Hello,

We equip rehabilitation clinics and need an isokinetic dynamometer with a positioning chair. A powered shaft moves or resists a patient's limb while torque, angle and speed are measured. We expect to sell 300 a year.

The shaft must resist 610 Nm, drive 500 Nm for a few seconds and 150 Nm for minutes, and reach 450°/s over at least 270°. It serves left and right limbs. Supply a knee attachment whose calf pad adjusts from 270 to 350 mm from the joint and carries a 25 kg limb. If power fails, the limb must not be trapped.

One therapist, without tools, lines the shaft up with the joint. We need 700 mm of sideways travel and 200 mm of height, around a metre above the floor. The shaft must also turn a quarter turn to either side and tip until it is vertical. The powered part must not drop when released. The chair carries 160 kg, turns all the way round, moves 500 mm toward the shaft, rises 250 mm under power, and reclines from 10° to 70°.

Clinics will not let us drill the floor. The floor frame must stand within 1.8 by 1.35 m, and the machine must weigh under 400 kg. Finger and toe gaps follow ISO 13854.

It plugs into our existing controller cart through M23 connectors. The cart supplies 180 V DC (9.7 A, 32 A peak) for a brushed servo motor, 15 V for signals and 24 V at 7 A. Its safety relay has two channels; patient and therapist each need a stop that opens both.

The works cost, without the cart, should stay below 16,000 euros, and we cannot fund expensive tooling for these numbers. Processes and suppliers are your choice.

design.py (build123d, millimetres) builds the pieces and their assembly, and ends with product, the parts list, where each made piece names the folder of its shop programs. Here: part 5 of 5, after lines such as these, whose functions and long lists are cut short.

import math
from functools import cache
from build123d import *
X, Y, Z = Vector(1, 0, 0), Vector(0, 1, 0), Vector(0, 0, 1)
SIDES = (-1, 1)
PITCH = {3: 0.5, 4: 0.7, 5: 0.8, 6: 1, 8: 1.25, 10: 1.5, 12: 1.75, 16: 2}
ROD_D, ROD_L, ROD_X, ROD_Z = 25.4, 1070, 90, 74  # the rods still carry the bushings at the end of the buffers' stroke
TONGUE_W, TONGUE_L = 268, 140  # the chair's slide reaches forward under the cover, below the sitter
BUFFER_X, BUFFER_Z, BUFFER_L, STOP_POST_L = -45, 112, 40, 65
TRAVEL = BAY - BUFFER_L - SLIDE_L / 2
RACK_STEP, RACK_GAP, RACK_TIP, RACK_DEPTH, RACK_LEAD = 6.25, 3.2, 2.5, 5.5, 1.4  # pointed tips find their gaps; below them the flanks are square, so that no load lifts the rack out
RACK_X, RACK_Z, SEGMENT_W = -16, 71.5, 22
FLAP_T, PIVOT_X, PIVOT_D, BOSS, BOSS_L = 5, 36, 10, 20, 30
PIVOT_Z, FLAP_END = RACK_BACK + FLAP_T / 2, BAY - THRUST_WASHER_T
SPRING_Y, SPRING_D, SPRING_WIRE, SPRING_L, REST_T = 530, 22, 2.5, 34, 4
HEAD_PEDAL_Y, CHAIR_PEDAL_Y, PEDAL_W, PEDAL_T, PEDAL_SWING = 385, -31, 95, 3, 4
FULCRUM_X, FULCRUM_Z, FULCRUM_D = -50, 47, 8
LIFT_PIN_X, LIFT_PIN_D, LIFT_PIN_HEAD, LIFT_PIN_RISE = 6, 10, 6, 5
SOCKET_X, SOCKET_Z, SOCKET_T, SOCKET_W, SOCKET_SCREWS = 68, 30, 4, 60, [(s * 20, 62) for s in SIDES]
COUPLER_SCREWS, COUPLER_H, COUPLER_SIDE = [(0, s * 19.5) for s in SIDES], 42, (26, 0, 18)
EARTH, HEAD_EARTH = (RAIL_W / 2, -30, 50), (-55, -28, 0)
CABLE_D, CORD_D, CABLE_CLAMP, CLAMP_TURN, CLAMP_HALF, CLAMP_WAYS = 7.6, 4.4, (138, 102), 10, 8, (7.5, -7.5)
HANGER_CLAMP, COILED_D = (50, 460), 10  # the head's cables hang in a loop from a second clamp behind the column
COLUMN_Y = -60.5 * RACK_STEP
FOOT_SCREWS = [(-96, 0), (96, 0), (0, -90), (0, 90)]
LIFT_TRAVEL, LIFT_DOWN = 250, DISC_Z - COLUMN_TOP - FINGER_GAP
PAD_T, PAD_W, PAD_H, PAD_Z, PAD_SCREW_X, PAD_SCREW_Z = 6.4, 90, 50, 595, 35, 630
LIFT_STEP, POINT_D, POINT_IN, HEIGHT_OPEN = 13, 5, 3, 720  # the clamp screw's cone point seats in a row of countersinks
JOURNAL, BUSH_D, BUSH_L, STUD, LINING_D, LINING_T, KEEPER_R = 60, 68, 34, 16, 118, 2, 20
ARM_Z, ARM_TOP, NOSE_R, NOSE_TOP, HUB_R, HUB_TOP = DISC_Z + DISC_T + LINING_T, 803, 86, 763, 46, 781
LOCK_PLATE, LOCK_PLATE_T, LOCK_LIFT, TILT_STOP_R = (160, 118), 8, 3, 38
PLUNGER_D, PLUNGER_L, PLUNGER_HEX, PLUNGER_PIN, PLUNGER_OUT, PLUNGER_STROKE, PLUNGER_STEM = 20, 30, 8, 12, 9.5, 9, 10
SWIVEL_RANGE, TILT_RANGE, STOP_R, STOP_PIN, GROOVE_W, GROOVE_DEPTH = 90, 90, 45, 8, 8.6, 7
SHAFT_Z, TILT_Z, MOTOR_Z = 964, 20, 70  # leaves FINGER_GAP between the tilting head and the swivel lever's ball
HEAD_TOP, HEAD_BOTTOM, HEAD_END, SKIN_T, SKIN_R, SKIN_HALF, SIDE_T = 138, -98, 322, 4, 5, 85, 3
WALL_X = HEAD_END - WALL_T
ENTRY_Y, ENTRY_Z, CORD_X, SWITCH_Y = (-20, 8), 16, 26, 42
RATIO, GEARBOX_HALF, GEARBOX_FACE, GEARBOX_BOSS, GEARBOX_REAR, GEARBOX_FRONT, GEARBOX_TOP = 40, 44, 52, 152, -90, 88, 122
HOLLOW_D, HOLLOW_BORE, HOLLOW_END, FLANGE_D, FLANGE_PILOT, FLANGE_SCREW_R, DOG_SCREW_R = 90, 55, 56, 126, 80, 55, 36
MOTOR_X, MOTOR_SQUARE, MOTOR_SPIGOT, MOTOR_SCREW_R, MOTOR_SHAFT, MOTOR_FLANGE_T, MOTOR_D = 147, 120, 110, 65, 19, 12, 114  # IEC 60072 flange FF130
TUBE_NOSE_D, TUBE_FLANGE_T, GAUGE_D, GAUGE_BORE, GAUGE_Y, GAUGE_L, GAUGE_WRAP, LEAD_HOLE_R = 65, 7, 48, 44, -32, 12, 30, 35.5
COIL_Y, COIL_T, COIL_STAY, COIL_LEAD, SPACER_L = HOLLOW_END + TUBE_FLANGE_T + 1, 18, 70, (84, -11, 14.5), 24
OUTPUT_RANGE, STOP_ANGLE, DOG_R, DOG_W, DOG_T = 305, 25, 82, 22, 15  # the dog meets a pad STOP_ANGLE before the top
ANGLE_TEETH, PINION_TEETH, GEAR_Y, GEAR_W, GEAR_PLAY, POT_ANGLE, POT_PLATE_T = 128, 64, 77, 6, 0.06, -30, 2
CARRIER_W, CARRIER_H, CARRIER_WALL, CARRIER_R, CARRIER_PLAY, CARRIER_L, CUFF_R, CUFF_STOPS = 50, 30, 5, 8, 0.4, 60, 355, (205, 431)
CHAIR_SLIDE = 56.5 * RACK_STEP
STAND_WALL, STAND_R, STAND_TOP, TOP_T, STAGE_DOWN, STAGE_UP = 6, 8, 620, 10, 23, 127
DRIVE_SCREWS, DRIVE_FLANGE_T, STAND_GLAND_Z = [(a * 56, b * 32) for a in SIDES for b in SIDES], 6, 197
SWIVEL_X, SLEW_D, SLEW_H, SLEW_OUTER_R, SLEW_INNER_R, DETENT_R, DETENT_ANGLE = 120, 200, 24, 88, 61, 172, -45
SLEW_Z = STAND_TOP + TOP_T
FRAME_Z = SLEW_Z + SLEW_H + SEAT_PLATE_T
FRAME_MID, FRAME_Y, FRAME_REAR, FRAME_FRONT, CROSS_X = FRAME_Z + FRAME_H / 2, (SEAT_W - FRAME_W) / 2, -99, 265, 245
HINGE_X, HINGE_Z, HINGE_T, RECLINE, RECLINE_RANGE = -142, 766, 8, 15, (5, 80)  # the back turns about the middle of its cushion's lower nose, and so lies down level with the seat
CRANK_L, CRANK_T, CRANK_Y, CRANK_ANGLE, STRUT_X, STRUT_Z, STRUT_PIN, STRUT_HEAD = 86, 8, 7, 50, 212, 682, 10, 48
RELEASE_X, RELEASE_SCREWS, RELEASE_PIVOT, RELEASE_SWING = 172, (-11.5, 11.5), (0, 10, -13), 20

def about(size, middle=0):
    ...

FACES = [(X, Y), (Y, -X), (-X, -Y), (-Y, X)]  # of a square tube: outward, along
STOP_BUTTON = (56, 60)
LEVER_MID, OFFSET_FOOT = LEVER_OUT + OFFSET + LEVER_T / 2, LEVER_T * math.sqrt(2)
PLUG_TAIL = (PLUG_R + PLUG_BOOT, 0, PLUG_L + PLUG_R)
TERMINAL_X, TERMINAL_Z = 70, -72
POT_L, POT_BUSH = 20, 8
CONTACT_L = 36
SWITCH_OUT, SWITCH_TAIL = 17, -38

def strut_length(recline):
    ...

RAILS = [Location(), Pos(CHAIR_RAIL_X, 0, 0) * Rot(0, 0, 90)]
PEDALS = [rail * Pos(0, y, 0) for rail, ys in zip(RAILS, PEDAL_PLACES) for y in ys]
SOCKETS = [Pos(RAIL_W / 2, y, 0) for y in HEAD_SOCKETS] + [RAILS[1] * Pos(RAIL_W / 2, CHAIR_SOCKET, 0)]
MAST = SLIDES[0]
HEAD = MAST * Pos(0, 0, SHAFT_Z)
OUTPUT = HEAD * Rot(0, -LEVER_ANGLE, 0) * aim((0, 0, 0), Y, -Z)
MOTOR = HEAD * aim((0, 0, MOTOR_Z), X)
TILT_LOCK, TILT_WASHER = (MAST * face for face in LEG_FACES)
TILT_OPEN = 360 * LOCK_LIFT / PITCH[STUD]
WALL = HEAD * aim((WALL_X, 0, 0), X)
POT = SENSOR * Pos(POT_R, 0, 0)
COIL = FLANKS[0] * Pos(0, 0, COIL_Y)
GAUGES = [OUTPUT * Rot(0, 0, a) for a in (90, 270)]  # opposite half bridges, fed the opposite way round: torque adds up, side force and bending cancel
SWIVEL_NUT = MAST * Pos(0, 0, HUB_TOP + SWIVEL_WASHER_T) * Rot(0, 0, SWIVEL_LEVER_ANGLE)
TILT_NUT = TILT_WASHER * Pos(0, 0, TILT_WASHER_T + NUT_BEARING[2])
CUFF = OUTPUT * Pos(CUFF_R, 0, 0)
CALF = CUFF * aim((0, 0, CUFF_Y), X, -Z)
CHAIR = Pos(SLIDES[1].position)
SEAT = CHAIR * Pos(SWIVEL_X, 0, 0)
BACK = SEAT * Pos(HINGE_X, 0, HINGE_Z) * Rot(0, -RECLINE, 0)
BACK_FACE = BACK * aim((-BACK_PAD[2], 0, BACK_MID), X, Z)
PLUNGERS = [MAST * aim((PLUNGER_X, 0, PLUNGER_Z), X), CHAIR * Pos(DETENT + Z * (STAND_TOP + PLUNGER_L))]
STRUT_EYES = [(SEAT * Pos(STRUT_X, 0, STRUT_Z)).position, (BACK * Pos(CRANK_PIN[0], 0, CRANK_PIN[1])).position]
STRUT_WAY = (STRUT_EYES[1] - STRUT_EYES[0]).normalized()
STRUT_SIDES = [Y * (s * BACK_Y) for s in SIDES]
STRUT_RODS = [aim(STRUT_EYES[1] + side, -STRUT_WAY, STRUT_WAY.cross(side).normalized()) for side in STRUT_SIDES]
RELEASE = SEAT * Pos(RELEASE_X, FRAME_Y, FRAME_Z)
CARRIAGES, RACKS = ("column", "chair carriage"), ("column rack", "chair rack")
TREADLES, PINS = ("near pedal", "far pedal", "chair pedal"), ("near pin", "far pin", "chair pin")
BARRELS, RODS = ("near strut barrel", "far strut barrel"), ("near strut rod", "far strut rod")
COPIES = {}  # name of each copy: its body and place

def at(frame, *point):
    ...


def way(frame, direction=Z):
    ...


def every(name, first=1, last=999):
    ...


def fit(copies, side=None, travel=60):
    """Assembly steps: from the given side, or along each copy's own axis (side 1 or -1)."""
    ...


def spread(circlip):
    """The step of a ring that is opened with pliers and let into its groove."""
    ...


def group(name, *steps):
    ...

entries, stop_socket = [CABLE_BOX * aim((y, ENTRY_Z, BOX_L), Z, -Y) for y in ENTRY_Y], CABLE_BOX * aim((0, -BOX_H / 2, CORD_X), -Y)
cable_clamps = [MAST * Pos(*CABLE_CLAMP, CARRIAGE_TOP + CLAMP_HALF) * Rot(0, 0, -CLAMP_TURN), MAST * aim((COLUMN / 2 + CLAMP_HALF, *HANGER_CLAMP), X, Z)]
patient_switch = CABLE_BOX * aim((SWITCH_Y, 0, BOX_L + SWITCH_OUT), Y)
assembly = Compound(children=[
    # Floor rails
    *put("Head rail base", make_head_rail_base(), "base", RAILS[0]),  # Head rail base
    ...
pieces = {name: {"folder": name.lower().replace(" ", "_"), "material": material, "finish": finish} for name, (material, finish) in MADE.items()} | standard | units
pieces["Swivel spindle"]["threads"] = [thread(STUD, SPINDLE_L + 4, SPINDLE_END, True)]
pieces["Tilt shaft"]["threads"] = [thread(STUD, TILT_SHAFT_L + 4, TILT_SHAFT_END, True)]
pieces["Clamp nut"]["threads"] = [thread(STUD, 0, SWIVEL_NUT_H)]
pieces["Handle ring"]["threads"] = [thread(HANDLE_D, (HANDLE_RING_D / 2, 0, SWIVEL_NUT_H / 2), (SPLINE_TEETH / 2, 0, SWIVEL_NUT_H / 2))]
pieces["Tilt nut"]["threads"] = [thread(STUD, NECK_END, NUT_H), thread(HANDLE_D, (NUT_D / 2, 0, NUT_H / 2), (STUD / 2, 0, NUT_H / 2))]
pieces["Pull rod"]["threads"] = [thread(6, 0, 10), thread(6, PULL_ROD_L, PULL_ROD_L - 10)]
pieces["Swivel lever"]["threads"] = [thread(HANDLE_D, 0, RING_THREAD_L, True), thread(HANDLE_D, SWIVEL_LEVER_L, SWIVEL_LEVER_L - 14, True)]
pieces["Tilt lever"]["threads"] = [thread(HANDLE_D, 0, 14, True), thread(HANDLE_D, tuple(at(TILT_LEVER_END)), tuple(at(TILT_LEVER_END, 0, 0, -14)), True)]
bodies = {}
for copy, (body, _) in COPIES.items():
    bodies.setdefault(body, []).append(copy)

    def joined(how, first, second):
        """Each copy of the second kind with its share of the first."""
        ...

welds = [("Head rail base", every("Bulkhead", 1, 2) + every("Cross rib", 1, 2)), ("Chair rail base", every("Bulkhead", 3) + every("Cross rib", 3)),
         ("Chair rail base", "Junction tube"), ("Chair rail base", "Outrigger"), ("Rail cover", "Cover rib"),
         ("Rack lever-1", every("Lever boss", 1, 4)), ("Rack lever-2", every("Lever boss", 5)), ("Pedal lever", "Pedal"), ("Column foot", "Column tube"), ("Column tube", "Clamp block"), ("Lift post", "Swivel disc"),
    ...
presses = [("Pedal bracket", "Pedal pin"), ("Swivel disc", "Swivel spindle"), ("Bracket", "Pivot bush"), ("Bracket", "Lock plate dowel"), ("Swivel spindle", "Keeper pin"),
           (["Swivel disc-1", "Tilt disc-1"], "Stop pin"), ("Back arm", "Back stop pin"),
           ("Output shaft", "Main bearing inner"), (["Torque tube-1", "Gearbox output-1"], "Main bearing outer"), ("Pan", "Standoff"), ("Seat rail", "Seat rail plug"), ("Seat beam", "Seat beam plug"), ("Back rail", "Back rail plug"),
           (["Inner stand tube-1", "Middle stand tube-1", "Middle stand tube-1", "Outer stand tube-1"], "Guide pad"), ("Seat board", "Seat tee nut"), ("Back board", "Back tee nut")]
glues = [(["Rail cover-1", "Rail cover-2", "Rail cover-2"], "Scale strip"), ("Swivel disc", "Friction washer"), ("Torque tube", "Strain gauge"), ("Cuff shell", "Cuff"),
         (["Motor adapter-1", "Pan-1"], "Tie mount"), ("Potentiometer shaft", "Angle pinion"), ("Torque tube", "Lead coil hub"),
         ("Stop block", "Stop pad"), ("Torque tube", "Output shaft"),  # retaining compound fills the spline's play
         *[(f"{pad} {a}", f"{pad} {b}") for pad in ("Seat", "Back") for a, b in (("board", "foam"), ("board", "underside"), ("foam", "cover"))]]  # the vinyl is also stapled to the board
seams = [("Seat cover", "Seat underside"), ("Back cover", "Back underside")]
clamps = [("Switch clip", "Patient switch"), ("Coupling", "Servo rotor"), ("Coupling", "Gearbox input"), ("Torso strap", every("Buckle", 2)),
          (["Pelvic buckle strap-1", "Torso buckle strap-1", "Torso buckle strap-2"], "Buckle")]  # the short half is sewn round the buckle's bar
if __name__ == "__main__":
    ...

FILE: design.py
    joins = [j for how, pairs in (("weld", welds), ("press", presses), ("glue", glues), ("sew", seams), ("clamp", clamps), ("stake", [("Seat rail", every("Rivet nut", 1, 4)), ("Seat beam-1", every("Rivet nut", 5))]))
             for pair in pairs for j in joined(how, *pair)]

    def joint(name, kind, parent, child, frame, axis, span=None, **more):
        return {"name": name, "type": kind, "on": parent, "moves": child, "at": at(frame), "axis": way(frame, axis), **({"range": list(span)} if span else {}), **more}

    column_range, chair_range = (-TRAVEL - COLUMN_Y, TRAVEL - COLUMN_Y), (CHAIR_SLIDE - TRAVEL, CHAIR_SLIDE + TRAVEL - TONGUE_L - STOP_POST_L)
    lift_range, cuff_range = (-LIFT_DOWN, LIFT_TRAVEL - LIFT_DOWN), [x - CUFF_R - s * (CARRIER_L / 2 + r) for s, x, r in zip(SIDES, CUFF_STOPS, (5, 6))]
    strut_range = [strut_length(a) - strut_length(RECLINE) for a in RECLINE_RANGE[::-1]]
    joints = [
        joint("column slide", "slide", "base", "column", MAST * Pos(0, 0, ROD_Z), Y, column_range, after={"near pedal": PEDAL_SWING}, holds_by=["Long rack-1", "Rack segment-1"]),
        joint("head lift", "slide", "column", "post", MAST * Pos(0, 0, PAD_Z), Z, lift_range, after={"height clamp": HEIGHT_OPEN}, holds_by=["Height handle-1", "Lift post-1"]),
        joint("head swivel", "hinge", "post", "bracket", MAST * Pos(0, 0, ARM_Z), Z, about(2 * SWIVEL_RANGE), after={"swivel clamp": 25, "swivel index": PLUNGER_STROKE}, holds_by=["Plunger pin-1", "Swivel disc-1"]),
        joint("head tilt", "turn-slide", "bracket", "head", TILT_LOCK, Z, range={"turn": list(about(2 * TILT_RANGE)), "slide": [0, LOCK_LIFT]}, after={"tilt clamp": TILT_OPEN, "output": -150},
              holds_by=["Tilt disc-1", "Lock plate-1"]),
        joint("tilt clamp", "hinge", "bracket", "tilt handle", TILT_NUT, Z, (0, TILT_OPEN), holds_by=["Tilt nut-1", "Tilt shaft-1"]),
        joint("output", "hinge", "head", "output", HEAD, Y, about(OUTPUT_RANGE)),
        joint("rotor", "hinge", "head", "rotor", MOTOR * Pos(0, 0, MOTOR_X), Z),
        joint("angle sensor", "hinge", "head", "angle sensor", POT, Z),
        joint("cuff slide", "slide", "output", "cuff", CUFF * Pos(0, 0, LEVER_MID), X, cuff_range, after={"cuff clamp": 180}, holds_by=["Cuff knob-1", "Lever bar-1"]),
        joint("chair slide", "slide", "base", "chair carriage", CHAIR * Pos(0, 0, ROD_Z), X, chair_range, after={"chair pedal": PEDAL_SWING}, holds_by=["Long rack-4", "Rack segment-2"]),
        joint("chair lift", "slide", "chair carriage", "stand middle", CHAIR * Pos(0, 0, 400), Z, (-STAGE_DOWN, STAGE_UP)),
        joint("chair lift upper", "slide", "stand middle", "stand top", CHAIR * Pos(0, 0, 450), Z, (-STAGE_DOWN, STAGE_UP)),
        joint("chair swivel", "hinge", "stand top", "seat", SEAT * Pos(0, 0, SLEW_Z + SLEW_H / 2), Z, after={"seat index": PLUNGER_STROKE}, holds_by=["Plunger pin-2", "Seat plate-1"]),
        joint("backrest", "hinge", "seat", "back", BACK, -Y, [a - RECLINE for a in RECLINE_RANGE], after={"back release": RELEASE_SWING}, holds_by=["Strut barrel-1", "Strut rod-1"]),
        joint("back release", "hinge", "seat", "back release", RELEASE * Pos(RELEASE_PIVOT), -X, (0, RELEASE_SWING), holds_by=["Release housing-1", "Release paddle-1"]),
        *[joint(barrel, "hinge", "seat", barrel, Pos(STRUT_EYES[0] + side), Y, (-3, 2)) for barrel, side in zip(BARRELS, STRUT_SIDES)],
        *[joint(rod, "slide", barrel, rod, Pos(STRUT_EYES[0] + side + STRUT_WAY * 150), STRUT_WAY, strut_range, holds_by=[f"Strut barrel-{k}", f"Strut rod-{k}"])
          for k, barrel, rod, side in zip((1, 2), BARRELS, RODS, STRUT_SIDES)],
        # These three clamps' ranges are their working strokes; turned further, they come off their threads
        joint("height clamp", "screw", "column", "height handle", COPIES["Height handle-1"][1], Z, (0, HEIGHT_OPEN), pitch=PITCH[12]),
        joint("swivel clamp", "screw", "post", "swivel handle", SWIVEL_NUT, Z, (0, 25), pitch=PITCH[STUD]),
        joint("cuff clamp", "screw", "cuff", "cuff knob", COPIES["Cuff knob-1"][1], Z, (0, 180), pitch=PITCH[8]),
        *[joint(name, "slide", parent, name, frame, -Z, (0, PLUNGER_STROKE), holds_by=[f"Plunger body-{k}", f"Plunger pin-{k}"])
          for k, name, parent, frame in zip((1, 2), ("swivel index", "seat index"), ("bracket", "stand top"), PLUNGERS)],
        *[joint(name, "hinge", "base", name, frame * Pos(FULCRUM_X, 0, FULCRUM_Z), -Y, (0, PEDAL_SWING)) for name, frame in zip(TREADLES, PEDALS)],
        *[joint(name, "slide", "base", name, frame * Pos(LIFT_PIN_X, 0, RACK_Z), Z, (0, LIFT_PIN_RISE)) for name, frame in zip(PINS, PEDALS)],
        *[joint(name, "hinge", "base", name, frame * Pos(PIVOT_X, 0, PIVOT_Z), Y, (0, 11.5)) for name, frame in zip(RACKS, RAILS)],
    ]
    stops = [{"joint": name, "at": value, "between": list(pair)} for name, value, *pair in [
        ("column slide", column_range[0], "Slide-1", "Buffer-1"), ("column slide", column_range[1], "Slide-1", "Buffer-2"),
        ("chair slide", chair_range[0], "Chair slide-1", "Buffer-4"), ("chair slide", chair_range[1], "Chair slide-1", "Buffer-3"),
        ("head lift", lift_range[0], "Lift post-1", "Column foot-1"), ("head lift", lift_range[1], "Post pad-1", "Column pad-1"),
        ("cuff slide", cuff_range[0], "Cuff carrier-1", "Cuff stop screw-1"), ("cuff slide", cuff_range[1], "Cuff carrier-1", "Cuff thumb screw-1"),
        *[("head swivel", s * SWIVEL_RANGE, "Stop pin-1", "Bracket-1") for s in SIDES], *[("head tilt.turn", s * TILT_RANGE, "Stop pin-2", "Lock plate-1") for s in SIDES],
        ("head tilt.slide", 0, "Tilt disc-1", "Lock plate-1"), ("head tilt.slide", LOCK_LIFT, "Tilt collar-1", "Bracket-1"),
        *[("backrest", angle - RECLINE, "Back stop pin-1", "Hinge plate-1") for angle in RECLINE_RANGE],
        *[(name, value, f"Plunger pin-{k}", f"Plunger body-{k}") for k, name in ((1, "swivel index"), (2, "seat index")) for value in (0, PLUNGER_STROKE)],
        *[(name, value, f"Pedal lever-{k + 1}", "Chair rail base-1" if k == 2 else "Head rail base-1") for k, name in enumerate(TREADLES) for value in (0, PEDAL_SWING)],
    ]]

    def half(name, n):
        """The copies on rail n, counted from 1."""
        count = len(every(name)) // 2
        return every(name, (n - 1) * count + 1, n * count)

    def rail_steps(n, slide, pedals):
        """Fills a rail on a roll-over stand. The catch waits on a setting block; the slide, run from end to end, sets the rods parallel while their screws are tightened."""
        across, along = (Vector(*way(RAILS[n - 1], d)) for d in (X, Y))

        def own(name):
            return half(name, n)

        steps = fit(own("Rod support") + own("End support"), Z, 150)
        for k in pedals:
            steps += [*fit(f"Pedal bracket-{k}", Z, 150), *group(f"pedal {k}", fit(f"Pedal lever-{k}"), fit(f"Pedal-{k}", Z)), *fit(f"@pedal {k}", -across, 180),
                      *fit(f"Pedal pin-{k}", along), *fit(f"Lift pin-{k}", Z), *fit([f"Pin boss-{k}", f"Pivot fork-{k}"], Z, 150), *fit(every("Mount screw", 6 * k - 5, 6 * k), 1)]
        return steps + [
            *group(f"rack {n}", fit(own("Rack lever")), fit(every("Lever boss", 4 * n - 3, 4 * n), across), *[fit(length, -Z) for length in own("Long rack")], fit(own("Rack screw"), 1)), *fit(f"@rack {n}", Z, 150),
            *fit(own("Thrust washer"), Z, 150), *fit(own("Pivot rod"), along, 1200), *fit(own("Thrust screw"), 1, 20), *fit(own("Spring post"), Z, 150), *fit(own("Spring post screw"), 1),
            *fit(own("Lock spring"), Z), *fit(own("Spring rest"), Z), *fit(own("Spring screw"), 1), *fit(own("Buffer"), 1, 30),
            *group(f"catch {n}", fit(own("Rack hanger")), fit(own("Rack segment"), across), fit(own("Segment screw"), 1)), {"put": [f"@catch {n}"], "path": [list(across * -22), [0, 0, 120]]},
            *group(f"slide {n}", fit(slide), fit(own("Pillow block"), -Z), fit(own("Block screw"), 1), fit(own("Guide rod"), along, 1100)), *fit(f"@slide {n}", Z, 150),
            *fit(own("Hanger screw"), 1), *fit(own("Rod screw"), 1)]

    def cover_steps(n, plate):
        return [*group(f"cover {n}", fit(half("Rail cover", n)), fit(half("Cover rib", n), -Z)), *fit(f"@cover {n}", Z), *fit(half("Rail cover screw", n), 1),
                *fit(every("Scale strip", n, 2 * n - 1), Z), *fit(half("Slide cheek", n), Z, 80), *fit(plate, Z), *fit(half("Cheek screw", n), 1)]

    def pad_steps(first, last):
        return fit(every("Pad shim", first, last), 1, 20) + fit(every("Guide pad", first, last), 1, 20)

    def cushion_steps(name):
        return group(f"{name} cushion", fit(f"{name} board"), fit(f"{name} tee nut", 1), fit(f"{name} foam", 1), fit(f"{name} underside", -1, 80), fit(f"{name} cover", 1, 80))

    def strap_steps(strap, n, buckle=None):
        short = strap.replace("strap", "buckle strap" if buckle else "hook strap")
        return [{"put": [short], "in_place": "wound"}, *[{"put": [buckle], "along": short}] * bool(buckle), {"put": [strap], "in_place": "threaded"},
                *fit(every("Strap plate", 2 * n - 1, 2 * n), 1), *fit(every("Strap screw", 4 * n - 3, 4 * n), 1)]

    lever_way = Vector(*way(OUTPUT, X))
    order = [step for steps in [
        fit("Head rail base"), fit(every("Bulkhead", 1, 2) + every("Cross rib", 1, 2), Z, 150), fit(every("Levelling foot", 1, 4), -Z), fit(every("Foot nut", 1, 4), Z), rail_steps(1, "Slide", (1, 2)),
        group("chair rail", fit("Chair rail base"), fit(every("Bulkhead", 3) + every("Cross rib", 3), Z, 150), fit("Junction tube", Z, 150), fit("Outrigger", Z, 100), fit("Stop post stud", 1), fit("Stop post", 1),
              rail_steps(2, "Chair slide", (3,))),
        # The T is joined and closed on trestles, and set down once its last feet are in.
        fit("@chair rail", -X), [{"put": every("Junction screw"), "path": [[-230, 0, 0], [0, 0, 150]]}], cover_steps(1, "Column slide plate"), cover_steps(2, "Chair slide plate"),
        *[group(f"foot {k}", fit(f"Levelling foot-{k}"), fit(f"Foot nut-{k}", Z)) + fit(f"@foot {k}", -Z) for k in (5, 6)],
        fit("Socket bracket", Z), fit("Socket bracket screw", 1), fit("Base connector", Z), fit("Connector screw", 1), fit("Earth washer", 1), fit("Earth screw", 1),
        fit("End plate-1", -Y), fit("End plate-2", Y), fit("End plate-3", -X), fit("End screw", 1),

        group("post", fit("Lift post"), fit("Swivel disc", Z), fit("Swivel spindle", -Z, 600), fit("Keeper pin-1", Z), fit("Stop pin-1", Z), fit("Friction washer-1", Z, 80), fit("Post pad", 1), fit("Post pad screw", 1),
              fit(["Gas spring barrel-1", "Gas spring rod-1"], -Z, 520)),
        group("column", fit("Column foot"), fit("Column tube", Z), fit("Clamp block", -X - Y), fit("@post", Z, 520),
              fit("Gas spring nut", -Z), [{"put": [f"Column pad-{k + 1}"], "path": [[0, 0, 60], list(out * 60)]} for k, (out, _) in enumerate(FACES)],
              fit("Column pad screw", 1), fit("Height handle", 1)),
        fit("@column", Z), [{"put": [f"Column screw-{k + 1}"], "path": [[0, 0, 40], [2 * x, 2 * y, 0]]} for k, (x, y) in enumerate(FOOT_SCREWS)], fit("Corner screw", 1),
        group("bracket", fit("Bracket"), fit("Pivot bush-1", 1), fit("Pivot bush-2", -1), fit("Lock plate dowel", 1), fit("Lock plate", 1), fit("Lock plate screw", 1)),
        fit("@bracket", Z, 80), fit("Swivel washer", Z), fit("Clamp nut", Z), fit("Handle ring", Z), fit("Swivel lever", 1), fit("Lever ball-1", 1),
        group("index", fit("Plunger block"), fit(["Plunger body-1", "Plunger pin-1"], -X), fit("Pull rod", 1), fit("Pull rod stud", 1)),
        fit("@index", -X, 150), fit("Plunger screw", 1), fit("Index ball-1", 1),

        group("sensing shaft", fit("Output shaft"), spread("Shaft circlip-1"), fit("Torque tube", Y, 240), spread("Shaft circlip-2"), fit(["Main bearing inner-1", "Main bearing outer-1"], -Y, 100),
              *[fit(f"Strain gauge-{k + 1}", Vector(*way(frame, X))) for k, frame in enumerate(GAUGES)], fit(["Lead coil case-1", "Lead coil hub-1"], -Y, 100)),
        group("stop block", fit("Stop block"), fit("Stop pad", 1)),
        group("far hub", fit("Dial hub-2"), fit("Angle gear", -Y), fit("Angle gear screw", 1)),
        group("motor", fit(["Servo stator-1", "Servo rotor-1"]), fit("Coupling", -X)),
        group("angle sensor", fit("Sensor plate"), fit(["Potentiometer-1", "Potentiometer shaft-1"], -Y), fit("Potentiometer nut", Y), fit("Angle pinion", Y)),
        group("pan", fit("Pan"), fit(every("Cover lug", 5) + every("Corner lug", 3), Z), fit("Standoff", -Z), fit("Amplifier board", Z), fit("Board screw", 1)),
        group("hood", fit("Hood"), fit(every("Cover lug", 1, 2) + every("Corner lug", 1, 2), -Z), fit(every("Cover lug", 3, 4), X), fit(["Stop button-1", "Stop mushroom-1"], Z), fit("Stop contact", -Z)),
        group("end wall", fit("End wall"), fit("Cap ring", X), fit("Cap ring screw", 1), fit("Cable box", X), fit("Cable box screw", 1), fit("Head socket", 1), fit("Stop socket", 1),
              fit("Switch clip", X), fit("Switch clip screw", 1), fit("Head earth washer", 1), fit("Head earth screw", 1)),
        group("head", fit(["Gearbox-1", "Gearbox output-1", "Gearbox input-1"]), fit("Gearbox mount", -X), fit("Gearbox screw", 1), fit("Spacer-3", 1), fit("@sensing shaft", -Y, 220), fit("Tube screw", 1),
              fit("Lead coil screw", 1), fit(["Main bearing inner-2", "Main bearing outer-2"], Y, 120), fit("Stop dog", Y, 100), fit("Dog screw", 1), fit("@stop block", Y), fit("Stop block screw", 1),
              fit("Motor adapter", X), fit("Adapter screw", 1, 100), fit("@motor", X, 100), fit("Motor screw", 1), fit(every("Spacer", 1, 2), 1), fit("@angle sensor", Y), fit("Sensor plate screw", 1),
              fit("Gear spacer", Y, 100), fit("End key", 1, 20), fit("Wide key", 1, 20), fit("@far hub", Y, 80), fit("Dial hub-1", 1), fit("Hub set screw", 1),
              fit("Tilt shaft", -X), fit("Tilt disc", -X, 110), fit("Stop pin-2", -X), fit("Tilt screw", 1), fit("@pan", -Z, 140), fit("Pan screw", 1), fit("Tie mount-1", Y), fit("Tie mount-2", X), fit("@end wall", X, 130),
              fit("@hood", Z, 140), fit("End wall screw", 1)),
        fit("@head", X, 110), fit("Tilt collar", -X), fit("Collar screw", 1),
        group("tilt clamp", fit("Tilt washer"), fit("Nut bearing", -X), fit("Tilt nut", -X), fit("Neck washer", X), spread("Neck circlip-1")), fit("@tilt clamp", -X), fit("Tilt washer screw", 1), fit("Tilt lever", Z), fit("Lever ball-2", 1),
        fit("Patient switch", Z, 45), fit(every("Cable clamp", 1, 2), -1), fit("Head plug", 1), fit(every("Cable clamp", 3), 1), fit("Cable clamp screw", 1),
        fit("Motor cap", X, 130), fit("Motor cap screw", 1, 12),
        group("near cover", fit("Near cover"), fit("Dial-1", 1), fit(every("Dial screw", 1, 3), 1)), fit("@near cover", -Y),
        group("far cover", fit("Far cover"), fit("Dial-2", 1), fit(every("Dial screw", 4), 1)), fit("@far cover", Y),
        fit("Side screw", 1), fit("Pointer", 1), fit("Pointer screw", 1),
        group("cuff", fit("Cuff carrier"), fit("Carrier boss", 1), *[fit(name, lever_way, 140) for name in ("Cuff bar", "Cuff shell", "Cuff", "Cuff strap", "Cuff hook strap", "Cuff plate")],
              fit("Cuff screw", 1), fit("Cuff knob", 1)),
        group("lever", fit("Lever hub"), fit("Lever root", lever_way), fit("Lever offset", Y), fit("Lever bar", Y), fit("@cuff", lever_way, 160), fit("Cuff stop screw", 1), fit("Cuff thumb screw", 1)),
        fit("@lever", Y), fit("Lever knob", Y),

        group("stand foot", fit("Stand foot"), fit("Inner stand tube", Z), pad_steps(1, 8), fit("Large gland", 1),
              fit(["Lift drive-1", "Lift drive sleeve-1", "Lift drive ram-1"], Z, 380), fit("Lift drive screw", 1, 380)),
        fit("@stand foot", Z), fit("Stand screw", 1),
        group("stand middle", fit("Middle stand tube"), fit("Stand yoke", Z), pad_steps(9, 24)), fit("@stand middle", Z, 400), fit("Yoke screw", 1),
        group("stand top", fit("Outer stand tube"), fit("Stand top", Z), fit("Plunger boss", Z), fit("Stand prow", X, 160), pad_steps(25, 32)), fit("@stand top", Z, 360), fit("Ram screw", 1), fit("Grease screw", 1),
        fit(["Slewing outer ring-1", "Slewing inner ring-1"], Z), fit("Outer ring screw", 1), fit(["Plunger body-2", "Plunger pin-2"], -Z), fit("Index ball-2", 1),
        group("seat frame", fit("Seat plate"), fit("Seat beam", Z), fit("Seat rail", Z), fit("Seat cross tube", Z), fit("Strut lug", Z), fit("Receiver", Z), fit("Receiver boss", 1), fit("Rivet nut", 1)),
        fit("@seat frame", Z), fit("Inner ring screw", 1), fit("Nut bar", -X, 90), fit("Hinge plate", Z), fit("Hinge plate screw", 1), fit("Seat rail plug", 1), fit("Seat beam plug", 1),
        cushion_steps("Back"),
        group("back", fit("Back axle"), fit("Back arm-1", -Y), fit("Back arm-2", Y), fit("Back crank", -1), fit("Back rail", 1), fit("Back rail plug", 1), fit("@Back cushion", Vector(*way(BACK_FACE))), fit("Back screw", 1),
              strap_steps("Torso strap-1", 3, "Buckle-2"), strap_steps("Torso strap-2", 4, "Buckle-3")),
        *[fit([f"Strut barrel-{k}", f"Strut rod-{k}"], Z) for k in (1, 2)], fit("@back", Z, 120), fit("Hinge screw", 1), fit("Back stop pin", 1),
        [{"put": [copy], "path": [way(COPIES[copy][1], 50 * Z), [-120, 0, 0] if COPIES[copy][0] == "back" else [0, 0, 120]]} for copy in every("Strut screw")], fit("Strut nut", 1, 20),
        fit(["Release housing-1", "Release paddle-1"], -Z), fit("Release screw", 1),
        cushion_steps("Seat"), fit("@Seat cushion", X, 450), fit("Seat screw", 1, 110),
        strap_steps("Pelvic strap-1", 2, "Buckle-1"), strap_steps("Thigh strap-1", 1), fit("Receiver handle", 1),
    ] for step in steps]

    def terminal(copy, by, frame, point, out, row, **more):
        return {"on": copy, "by": by, "at": at(frame, *point), "out": way(frame, out), "row": way(frame, row), **more}

    def header(ref, **more):
        return {"board": "Amplifier board-1", "ref": ref, **more}

    def base_plug(n, pins):
        return terminal(f"Base connector-{n}", f"M23 {pins}", SOCKETS[n - 1], (SOCKET_X, 0, SOCKET_Z + COUPLER_H), Z, X)

    def side_plug(n, pins):
        return terminal(f"Base connector-{n}", f"M23 {pins}", COPIES[f"Base connector-{n}"][1], COUPLER_SIDE, X, Y)

    def grip(gland, depth=14):
        return {"by": gland, "at": at(COPIES[gland][1], 0, 0, depth), "along": way(COPIES[gland][1])}

    def tie(mount, d):
        return {"tie": mount, "at": at(COPIES[mount][1], 0, 0, 3.6 + d / 2), "along": way(COPIES[mount][1], X)}

    def cable(kind, d, first, second, nets, colours, amps, shift=0):
        return [{"kind": kind, "d": d, "from": first, "to": second,
                 "cores": [[net, str(k + 1), str(k + 1 + shift), colour, amps * (net != "PE")] for k, (net, colour) in enumerate(zip(nets.split(), colours.split())) if net != "-"]}]

    def wires(size, first, second, nets, colours, amps):
        return [[net, f"{first}.{k + 1}", f"{second}.{k + 1}", f"{size} {colour}", amps * (net != "PE")] for k, (net, colour) in enumerate(zip(nets.split(), colours.split())) if net != "-"]

    def head_cable(name, n, kind, cores, pins, length):
        """Hangs in a loop from the head to the clamp on the column, with slack for lift, swivel and tilt together; runs down to the carriage, and arches from there to base connector n."""
        socket, x = SOCKETS[n - 1], CLAMP_WAYS[n - 1]
        return {"name": name, "after": "Head plug-1",
                "ends": {"head": terminal(f"Head socket-{n}", f"M17 {pins}", entries[n - 1], PLUG_TAIL, X, Y, drawn=f"Head plug-{n}"), "base": base_plug(n, pins)},
                "holds": {hold: {"by": copy, "at": at(frame, x, 0, 0), "along": way(frame, Y), "after": copy} for hold, copy, frame in zip(("carriage", "column"), every("Cable clamp", 3), cable_clamps)},
                "runs": [["head", 1175, at(MAST, 340 - x, -6 - 2 * x, 550), at(MAST, 280 - x / 2, 35 - x, 360), at(MAST, 190, 75 - x, 220), at(MAST, 95, 130 + x, 360), "column",
                          400 + 2 * x, at(MAST, 80, -5 - x, 390), at(MAST, 110 + x, 15 - x, 240),
                          "carriage", length, at(MAST, 165 + x, 300, 290), at(socket, SOCKET_X - 15, -70, 345), "base"]],
                "cables": cable(kind, CABLE_D, "head", "base", *cores)}

    # The controller, a cabinet of its own, holds the mains fuse, the isolation transformer and a fuse for each of the three rails that it supplies through the base connectors:
    #   1: 180 V, 9.7 A (32 A peak) from the servo amplifier, with protective earth -> Motor cable -> servo motor. It brakes dynamically; there is no friction brake.
    #   2: 15 V, 30 mA -> Signal cable -> amplifier board, whose 5 V feed the gauge bridge (J2) and the potentiometer (J3); the tachometer is filtered at J4.
    #      Head stop (J5) and patient stop (J6) have two NC contacts each, one in each channel of the controller's safety relay, 24 V 0.1 A; either channel drops a contactor and cuts both drives.
    #      STOP_A to STOP_B switches plus and takes in the motor's thermostat (J4); HALT_A to HALT_B switches minus. Their pins alternate: a short between the channels trips the relay's fuse,
    #      and one across a channel leaves the other working and bars the reset.
    #   3: 24 V, 7 A from the chair's reversing relay -> Chair cable -> lift drive, which has its own limit switches.
    bridge, terminal_z = ("+5V GAUGE_P GAUGE_N GND", "red blue white black", 0.015), MOTOR_Z + TERMINAL_Z
    POWER, SIGNAL, FLEX = "3x1.5 screened robot cable", "12x0.14 screened robot cable", "3x1.5 flex cable"
    armature, lift = ("ARM_P ARM_N PE", "brown blue green-yellow", 9.7), ("LIFT_P PE LIFT_N", "brown green-yellow blue", 7)  # earth is pin 3 of a 6-pole M23 insert, pin 2 of an 8-pole one
    signals = "+15V GND TORQUE TORQUE_REF ANGLE GND TACH_P TACH_N STOP_A HALT_A STOP_B HALT_B", "red black orange yellow grey pink violet blue brown green white turquoise", 0.1
    hand_stop = "STOP_T HALT_M STOP_B HALT_B", "brown white blue black", 0.1
    over_floor = [[x, y, 8] for x, y in ((320, 560), (150, 750), (-96, 790), (-250, 680))]
    harnesses = [
        *[{"name": f"Gauge wires {k}", "after": "Lead coil hub-1",
           "ends": {"gauge": terminal(f"Strain gauge-{k}", "solder", frame, (GAUGE_D / 2 + 0.3, 0, GAUGE_Y - 4), (X - 3 * Z).normalized(), Y, pitch=1),
                    "hub": terminal("Lead coil hub-1", "lead", frame, (LEAD_HOLE_R, 0, -COIL_Y - 3), Z, Y, pitch=0.8)},
           "runs": [["gauge", 35, at(frame, LEAD_HOLE_R - 1, 0, 5 - HOLLOW_END), "hub"]], "wires": wires("AWG30 PTFE", "gauge", "hub", nets, colours, 0.007)}
          for k, frame, nets, colours in zip((1, 2), GAUGES, ("+5V GAUGE_P GND", "GND GAUGE_N +5V"), ("red blue black", "black white red"))],
        {"name": "Gauge cable", "after": "Pan screw-1",
         "ends": {"coil": terminal("Lead coil case-1", "lead", COIL, COIL_LEAD, X, Y), "board": header("J2")},
         "runs": [["coil", 135, "board"]], "cables": cable("4x0.14 screened cable", CORD_D, "coil", "board", *bridge)},
        {"name": "Angle wires", "after": "Pan screw-1",
         "ends": {"pot": terminal("Potentiometer-1", "solder", POT, (11, 0, 5 - POT_L), X, Z, pitch=3), "board": header("J3")},
         "runs": [{"via": ["pot", 85, "board"], "cover": "twisted"}], "wires": wires("AWG26", "pot", "board", "+5V WIPER GND", "red yellow black", 0.001)},
        {"name": "Tachometer wires", "after": "Pan screw-1",
         "ends": {"motor": terminal("Servo stator-1", "lead", HEAD, (MOTOR_X + 36, 18, terminal_z - 12), -Z, X), "board": header("J4")},
         "runs": [{"via": ["motor", 75, "board"], "cover": "twisted"}], "wires": wires("AWG26", "motor", "board", "GEN_P GEN_N - STOP_M STOP_T", "orange blue - brown grey", 0.1)},
        {"name": "Head stop wires", "after": "End wall screw-1",
         "ends": {"contact": terminal("Stop contact-1", "ferrule", HEAD, (STOP_BUTTON[0] + 15, STOP_BUTTON[1], HEAD_TOP - CONTACT_L), X, Y, pitch=7), "board": header("J5")},
         "holds": {"tie": tie("Tie mount-1", 3.9)},
         "runs": [{"via": ["contact", 105, "tie", 135, "board"], "cover": "sleeve"}], "wires": wires("AWG26", "contact", "board", "STOP_A HALT_A STOP_M HALT_M", "red green brown white", 0.1)},
        {"name": "Patient stop cord", "after": "Patient switch-1",
         "ends": {"switch": terminal("Patient switch-1", "lead", patient_switch, (0, 0, SWITCH_TAIL), -Z, X), "socket": terminal("Stop socket-1", "M12 4", stop_socket, (0, 0, 13), Z, X)},
         "runs": [["switch", 600, at(HEAD, 400, 45, -340), at(HEAD, 362, 20, -390), at(HEAD, 330, -5, -340), "socket"]],
         "cables": cable("4x0.14 coiled cable, 0.6 m at rest, 2.4 m drawn out", COILED_D, "switch", "socket", *hand_stop)},
        {"name": "Patient stop wires", "after": "Patient switch-1",
         "ends": {"socket": terminal("Stop socket-1", "lead", stop_socket, (0, 0, -8), -Z, X, pitch=2), "board": header("J6")},
         "holds": {"tie": tie("Tie mount-2", 3.9)},
         "runs": [{"via": ["socket", 100, at(HEAD, HEAD_END, -10, -68), "tie", 110, at(HEAD, 225, -26, -50), "board"], "cover": "sleeve"}],
         "wires": wires("AWG26", "socket", "board", *hand_stop)},
        {"name": "Motor wires", "after": "Patient switch-1",
         "ends": {"motor": terminal("Servo stator-1", "Mega-Fit 2x2", HEAD, (MOTOR_X + TERMINAL_X, ENTRY_Y[0], terminal_z - 3), X, Y),
                  "socket": terminal("Head socket-1", "lead", entries[0], (0, 0, -8), -Z, Y, pitch=4)},
         "runs": [{"via": ["motor", 152, at(HEAD, WALL_X, ENTRY_Y[0], -39), "socket"], "cover": "sleeve"}], "wires": wires("1.5 mm2 600 V", "motor", "socket", *armature)},
        {"name": "Head earth", "after": "Head earth screw-1",
         "ends": {"socket": terminal("Head socket-1", "lead", entries[0], (-5, 0, -8), -Z, Y), "wall": terminal("Head earth screw-1", "ring M4", WALL, HEAD_EARTH, (2 * X - Y).normalized(), -Z)},
         "runs": [["socket", 80, at(HEAD, WALL_X + 4, -27, -37), "wall"]], "wires": wires("1.5 mm2", "socket", "wall", "PE", "green-yellow", 0)},
        {"name": "Signal wires", "after": "Patient switch-1",
         "ends": {"board": header("J1"), "socket": terminal("Head socket-2", "lead", entries[1], (0, 0, -8), -Z, Y, pitch=1.1)},
         "runs": [{"via": ["board", 152, "socket"], "cover": "grey braid"}], "wires": wires("AWG26", "board", "socket", *signals)},
        head_cable("Motor cable", 1, POWER, armature, 6, 725),
        head_cable("Signal cable", 2, SIGNAL, signals, 12, 720),
        {"name": "Chair cable", "after": "Stand screw-1",
         "ends": {"drive": terminal("Lift drive-1", "lead", CHAIR, (0, 36, STAND_GLAND_Z), Y, X), "base": base_plug(3, 8) | {"fitted_in_place": True}},
         "holds": {"gland": grip("Large gland-1")},
         "runs": [["drive", 68, "gland", 610, at(CHAIR, 20, 330, 190), at(CHAIR, 150, 380, 190), "base"]],
         "cables": cable(FLEX, CABLE_D, "drive", "base", *lift)},
        {"name": "Controller cables",
         "ends": {"power": side_plug(1, 6), "signal": side_plug(2, 12), "cart": {"by": "open", "at": [-290, 450, 8], "out": [0, 1, 0]}},
         "holds": {"fork": {"at": [368, 290, 8], "along": [0, 1, 0]}},
         "runs": [["power", 285, "fork"], ["signal", 220, "fork"], {"via": ["fork", 1190, *over_floor, "cart"], "cover": "braid"}],
         "cables": cable(POWER, CABLE_D, "power", "cart", *armature) + cable(SIGNAL, CABLE_D, "signal", "cart", *signals, shift=3)},
        {"name": "Chair supply cable", "ends": {"base": side_plug(3, 8), "cart": {"by": "open", "at": [-700, 420, 4], "out": [-1, 0, 0]}},
         "runs": [["base", 300, "cart"]], "cables": cable(FLEX, CABLE_D, "base", "cart", *lift)},
        {"name": "Earth bond", "after": "Earth screw-1",
         "ends": {"connector": terminal("Base connector-1", "lead", COPIES["Base connector-1"][1], (0, -14, 22), -Y, X), "rail": terminal("Earth screw-1", "ring M5", RAILS[0], EARTH, Y, X)},
         "runs": [["connector", 100, "rail"]], "wires": wires("1.5 mm2", "connector", "rail", "PE", "green-yellow", 0)},
    ]
    bowden_routes = ([((-20, -204, FRAME_MID), X), ((140, -204, FRAME_MID), X), ((195, -160, FRAME_Z - 6), Y), ((195, 110, FRAME_Z - 6), Y)],
                     [((-20, 204, FRAME_MID), X), ((130, 181, FRAME_MID - 6), X)])
    product = {
        "name": "Isokinetic dynamometer with positioning chair",
        "yearly": 300,
        "pieces": pieces,
        "bodies": bodies,
        "joins": joins,
        "joints": joints,
        "stops": stops,
        "loops": [{"between": [rod, "back"], "at": list(STRUT_EYES[1] + side), "axis": [0, 1, 0]} for rod, side in zip(RODS, STRUT_SIDES)],
        "couples": [{"follows": "rotor", "drive": "output", "ratio": -RATIO, "between": ["Gearbox input-1", "Gearbox output-1"], "unit": True},
                    {"follows": "angle sensor", "drive": "output", "ratio": -ANGLE_TEETH / PINION_TEETH, "between": ["Angle pinion-1", "Angle gear-1"]},
                    {"follows": "head tilt.slide", "drive": "tilt clamp", "ratio": PITCH[STUD] / 360, "between": ["Tilt shaft-1", "Tilt nut-1"]},
                    {"follows": "chair lift upper", "drive": "chair lift", "ratio": 1, "between": ["Lift drive ram-1", "Lift drive sleeve-1"], "unit": True}],
        "followers": [*[{"joint": name, "between": [f"Lift pin-{k + 1}", f"Pedal lever-{k + 1}"], "toward": -1} for k, name in enumerate(PINS)],
                      {"joint": "column rack", "between": ["Rack lever-1", "Lift pin-1", "Lift pin-2"], "toward": -1},
                      {"joint": "chair rack", "between": ["Rack lever-2", "Lift pin-3"], "toward": -1}],
        "springs": [{"copy": copy, "from": [RACKS[k // 2], at(COPIES[copy][1])], "to": ["base", at(COPIES[copy][1], 0, 0, SPRING_L)]} for k, copy in enumerate(every("Lock spring"))],
        # Output: 4.8 and 16 Nm x 40 x 0.9 at 3,000 rpm; resisting, it holds 16 x 40 = 640 Nm.
        # The lift's joint is its first stage, which runs at half the ram's speed and so stands for twice the ram's 4 and 5 kN.
        "drives": [{"joint": "output", "by": ["Servo stator-1", "Servo rotor-1"], "rated": 172, "peak": 576, "speed": 450, "brake": False},
                   {"joint": "chair lift", "by": ["Lift drive-1", "Lift drive sleeve-1"], "rated": 8000, "peak": 10000, "speed": 5, "brake": True}],
        "tools": [{"on": "Cuff-1", "at": at(CALF), "payload_kg": 25}],
        "carries": [{"on": ["Seat cover-1"], "newtons": 1570}],
        # The Bowden cables from the release paddle to the backrest's two struts
        "cables": [{"d": 5, "finish": "black plastic", "through": [[rod, at(frame, 0, 18, STRUT_HEAD), way(frame, Y)], *[["seat", at(SEAT, *point), list(along)] for point, along in route],
                                                                   ["seat", at(RELEASE, -3 * s, -14, RELEASE_PIVOT[2]), [0, 1, 0]]]} for s, rod, frame, route in zip(SIDES, RODS, STRUT_RODS, bowden_routes)],
        "harnesses": harnesses,
        "order": order,
        "show": [{"move": {"output": -80}, "seconds": 0.7}, {"move": {"output": 20}, "seconds": 0.7},
                 {"move": {"output": -80, "near pedal": PEDAL_SWING, "chair pedal": PEDAL_SWING, "height clamp": HEIGHT_OPEN, "swivel clamp": 25, "swivel index": PLUNGER_STROKE,
                           "tilt clamp": TILT_OPEN, "seat index": PLUNGER_STROKE, "back release": RELEASE_SWING}, "seconds": 0.6},
                 {"move": {"column slide": 80 * RACK_STEP, "head lift": 10 * LIFT_STEP, "head swivel": 45, "head tilt.turn": 40, "chair swivel": -45, "backrest": 30}, "seconds": 1.3},
                 {"move": {"column slide": 0, "head lift": 0, "head swivel": 0, "head tilt.turn": 0, "chair swivel": 0, "backrest": 0}, "seconds": 1.3},
                 {"move": {"chair slide": 85 * RACK_STEP, "chair lift": 40, "near pedal": 0, "height clamp": 0, "swivel clamp": 0, "swivel index": 0, "tilt clamp": 0, "seat index": 0, "back release": 0}, "seconds": 1.2},
                 {"move": {"output": 0, "chair pedal": 0}, "seconds": 0.6}, {"move": {"output": -80}, "seconds": 0.6}, {"move": {"output": 0}, "seconds": 0.6}],
        "spec": {"grams": 304000, "volts": 180, "watts": 1500, "loads": [{"joint": "output", "newton_metres": 610}]},
    }
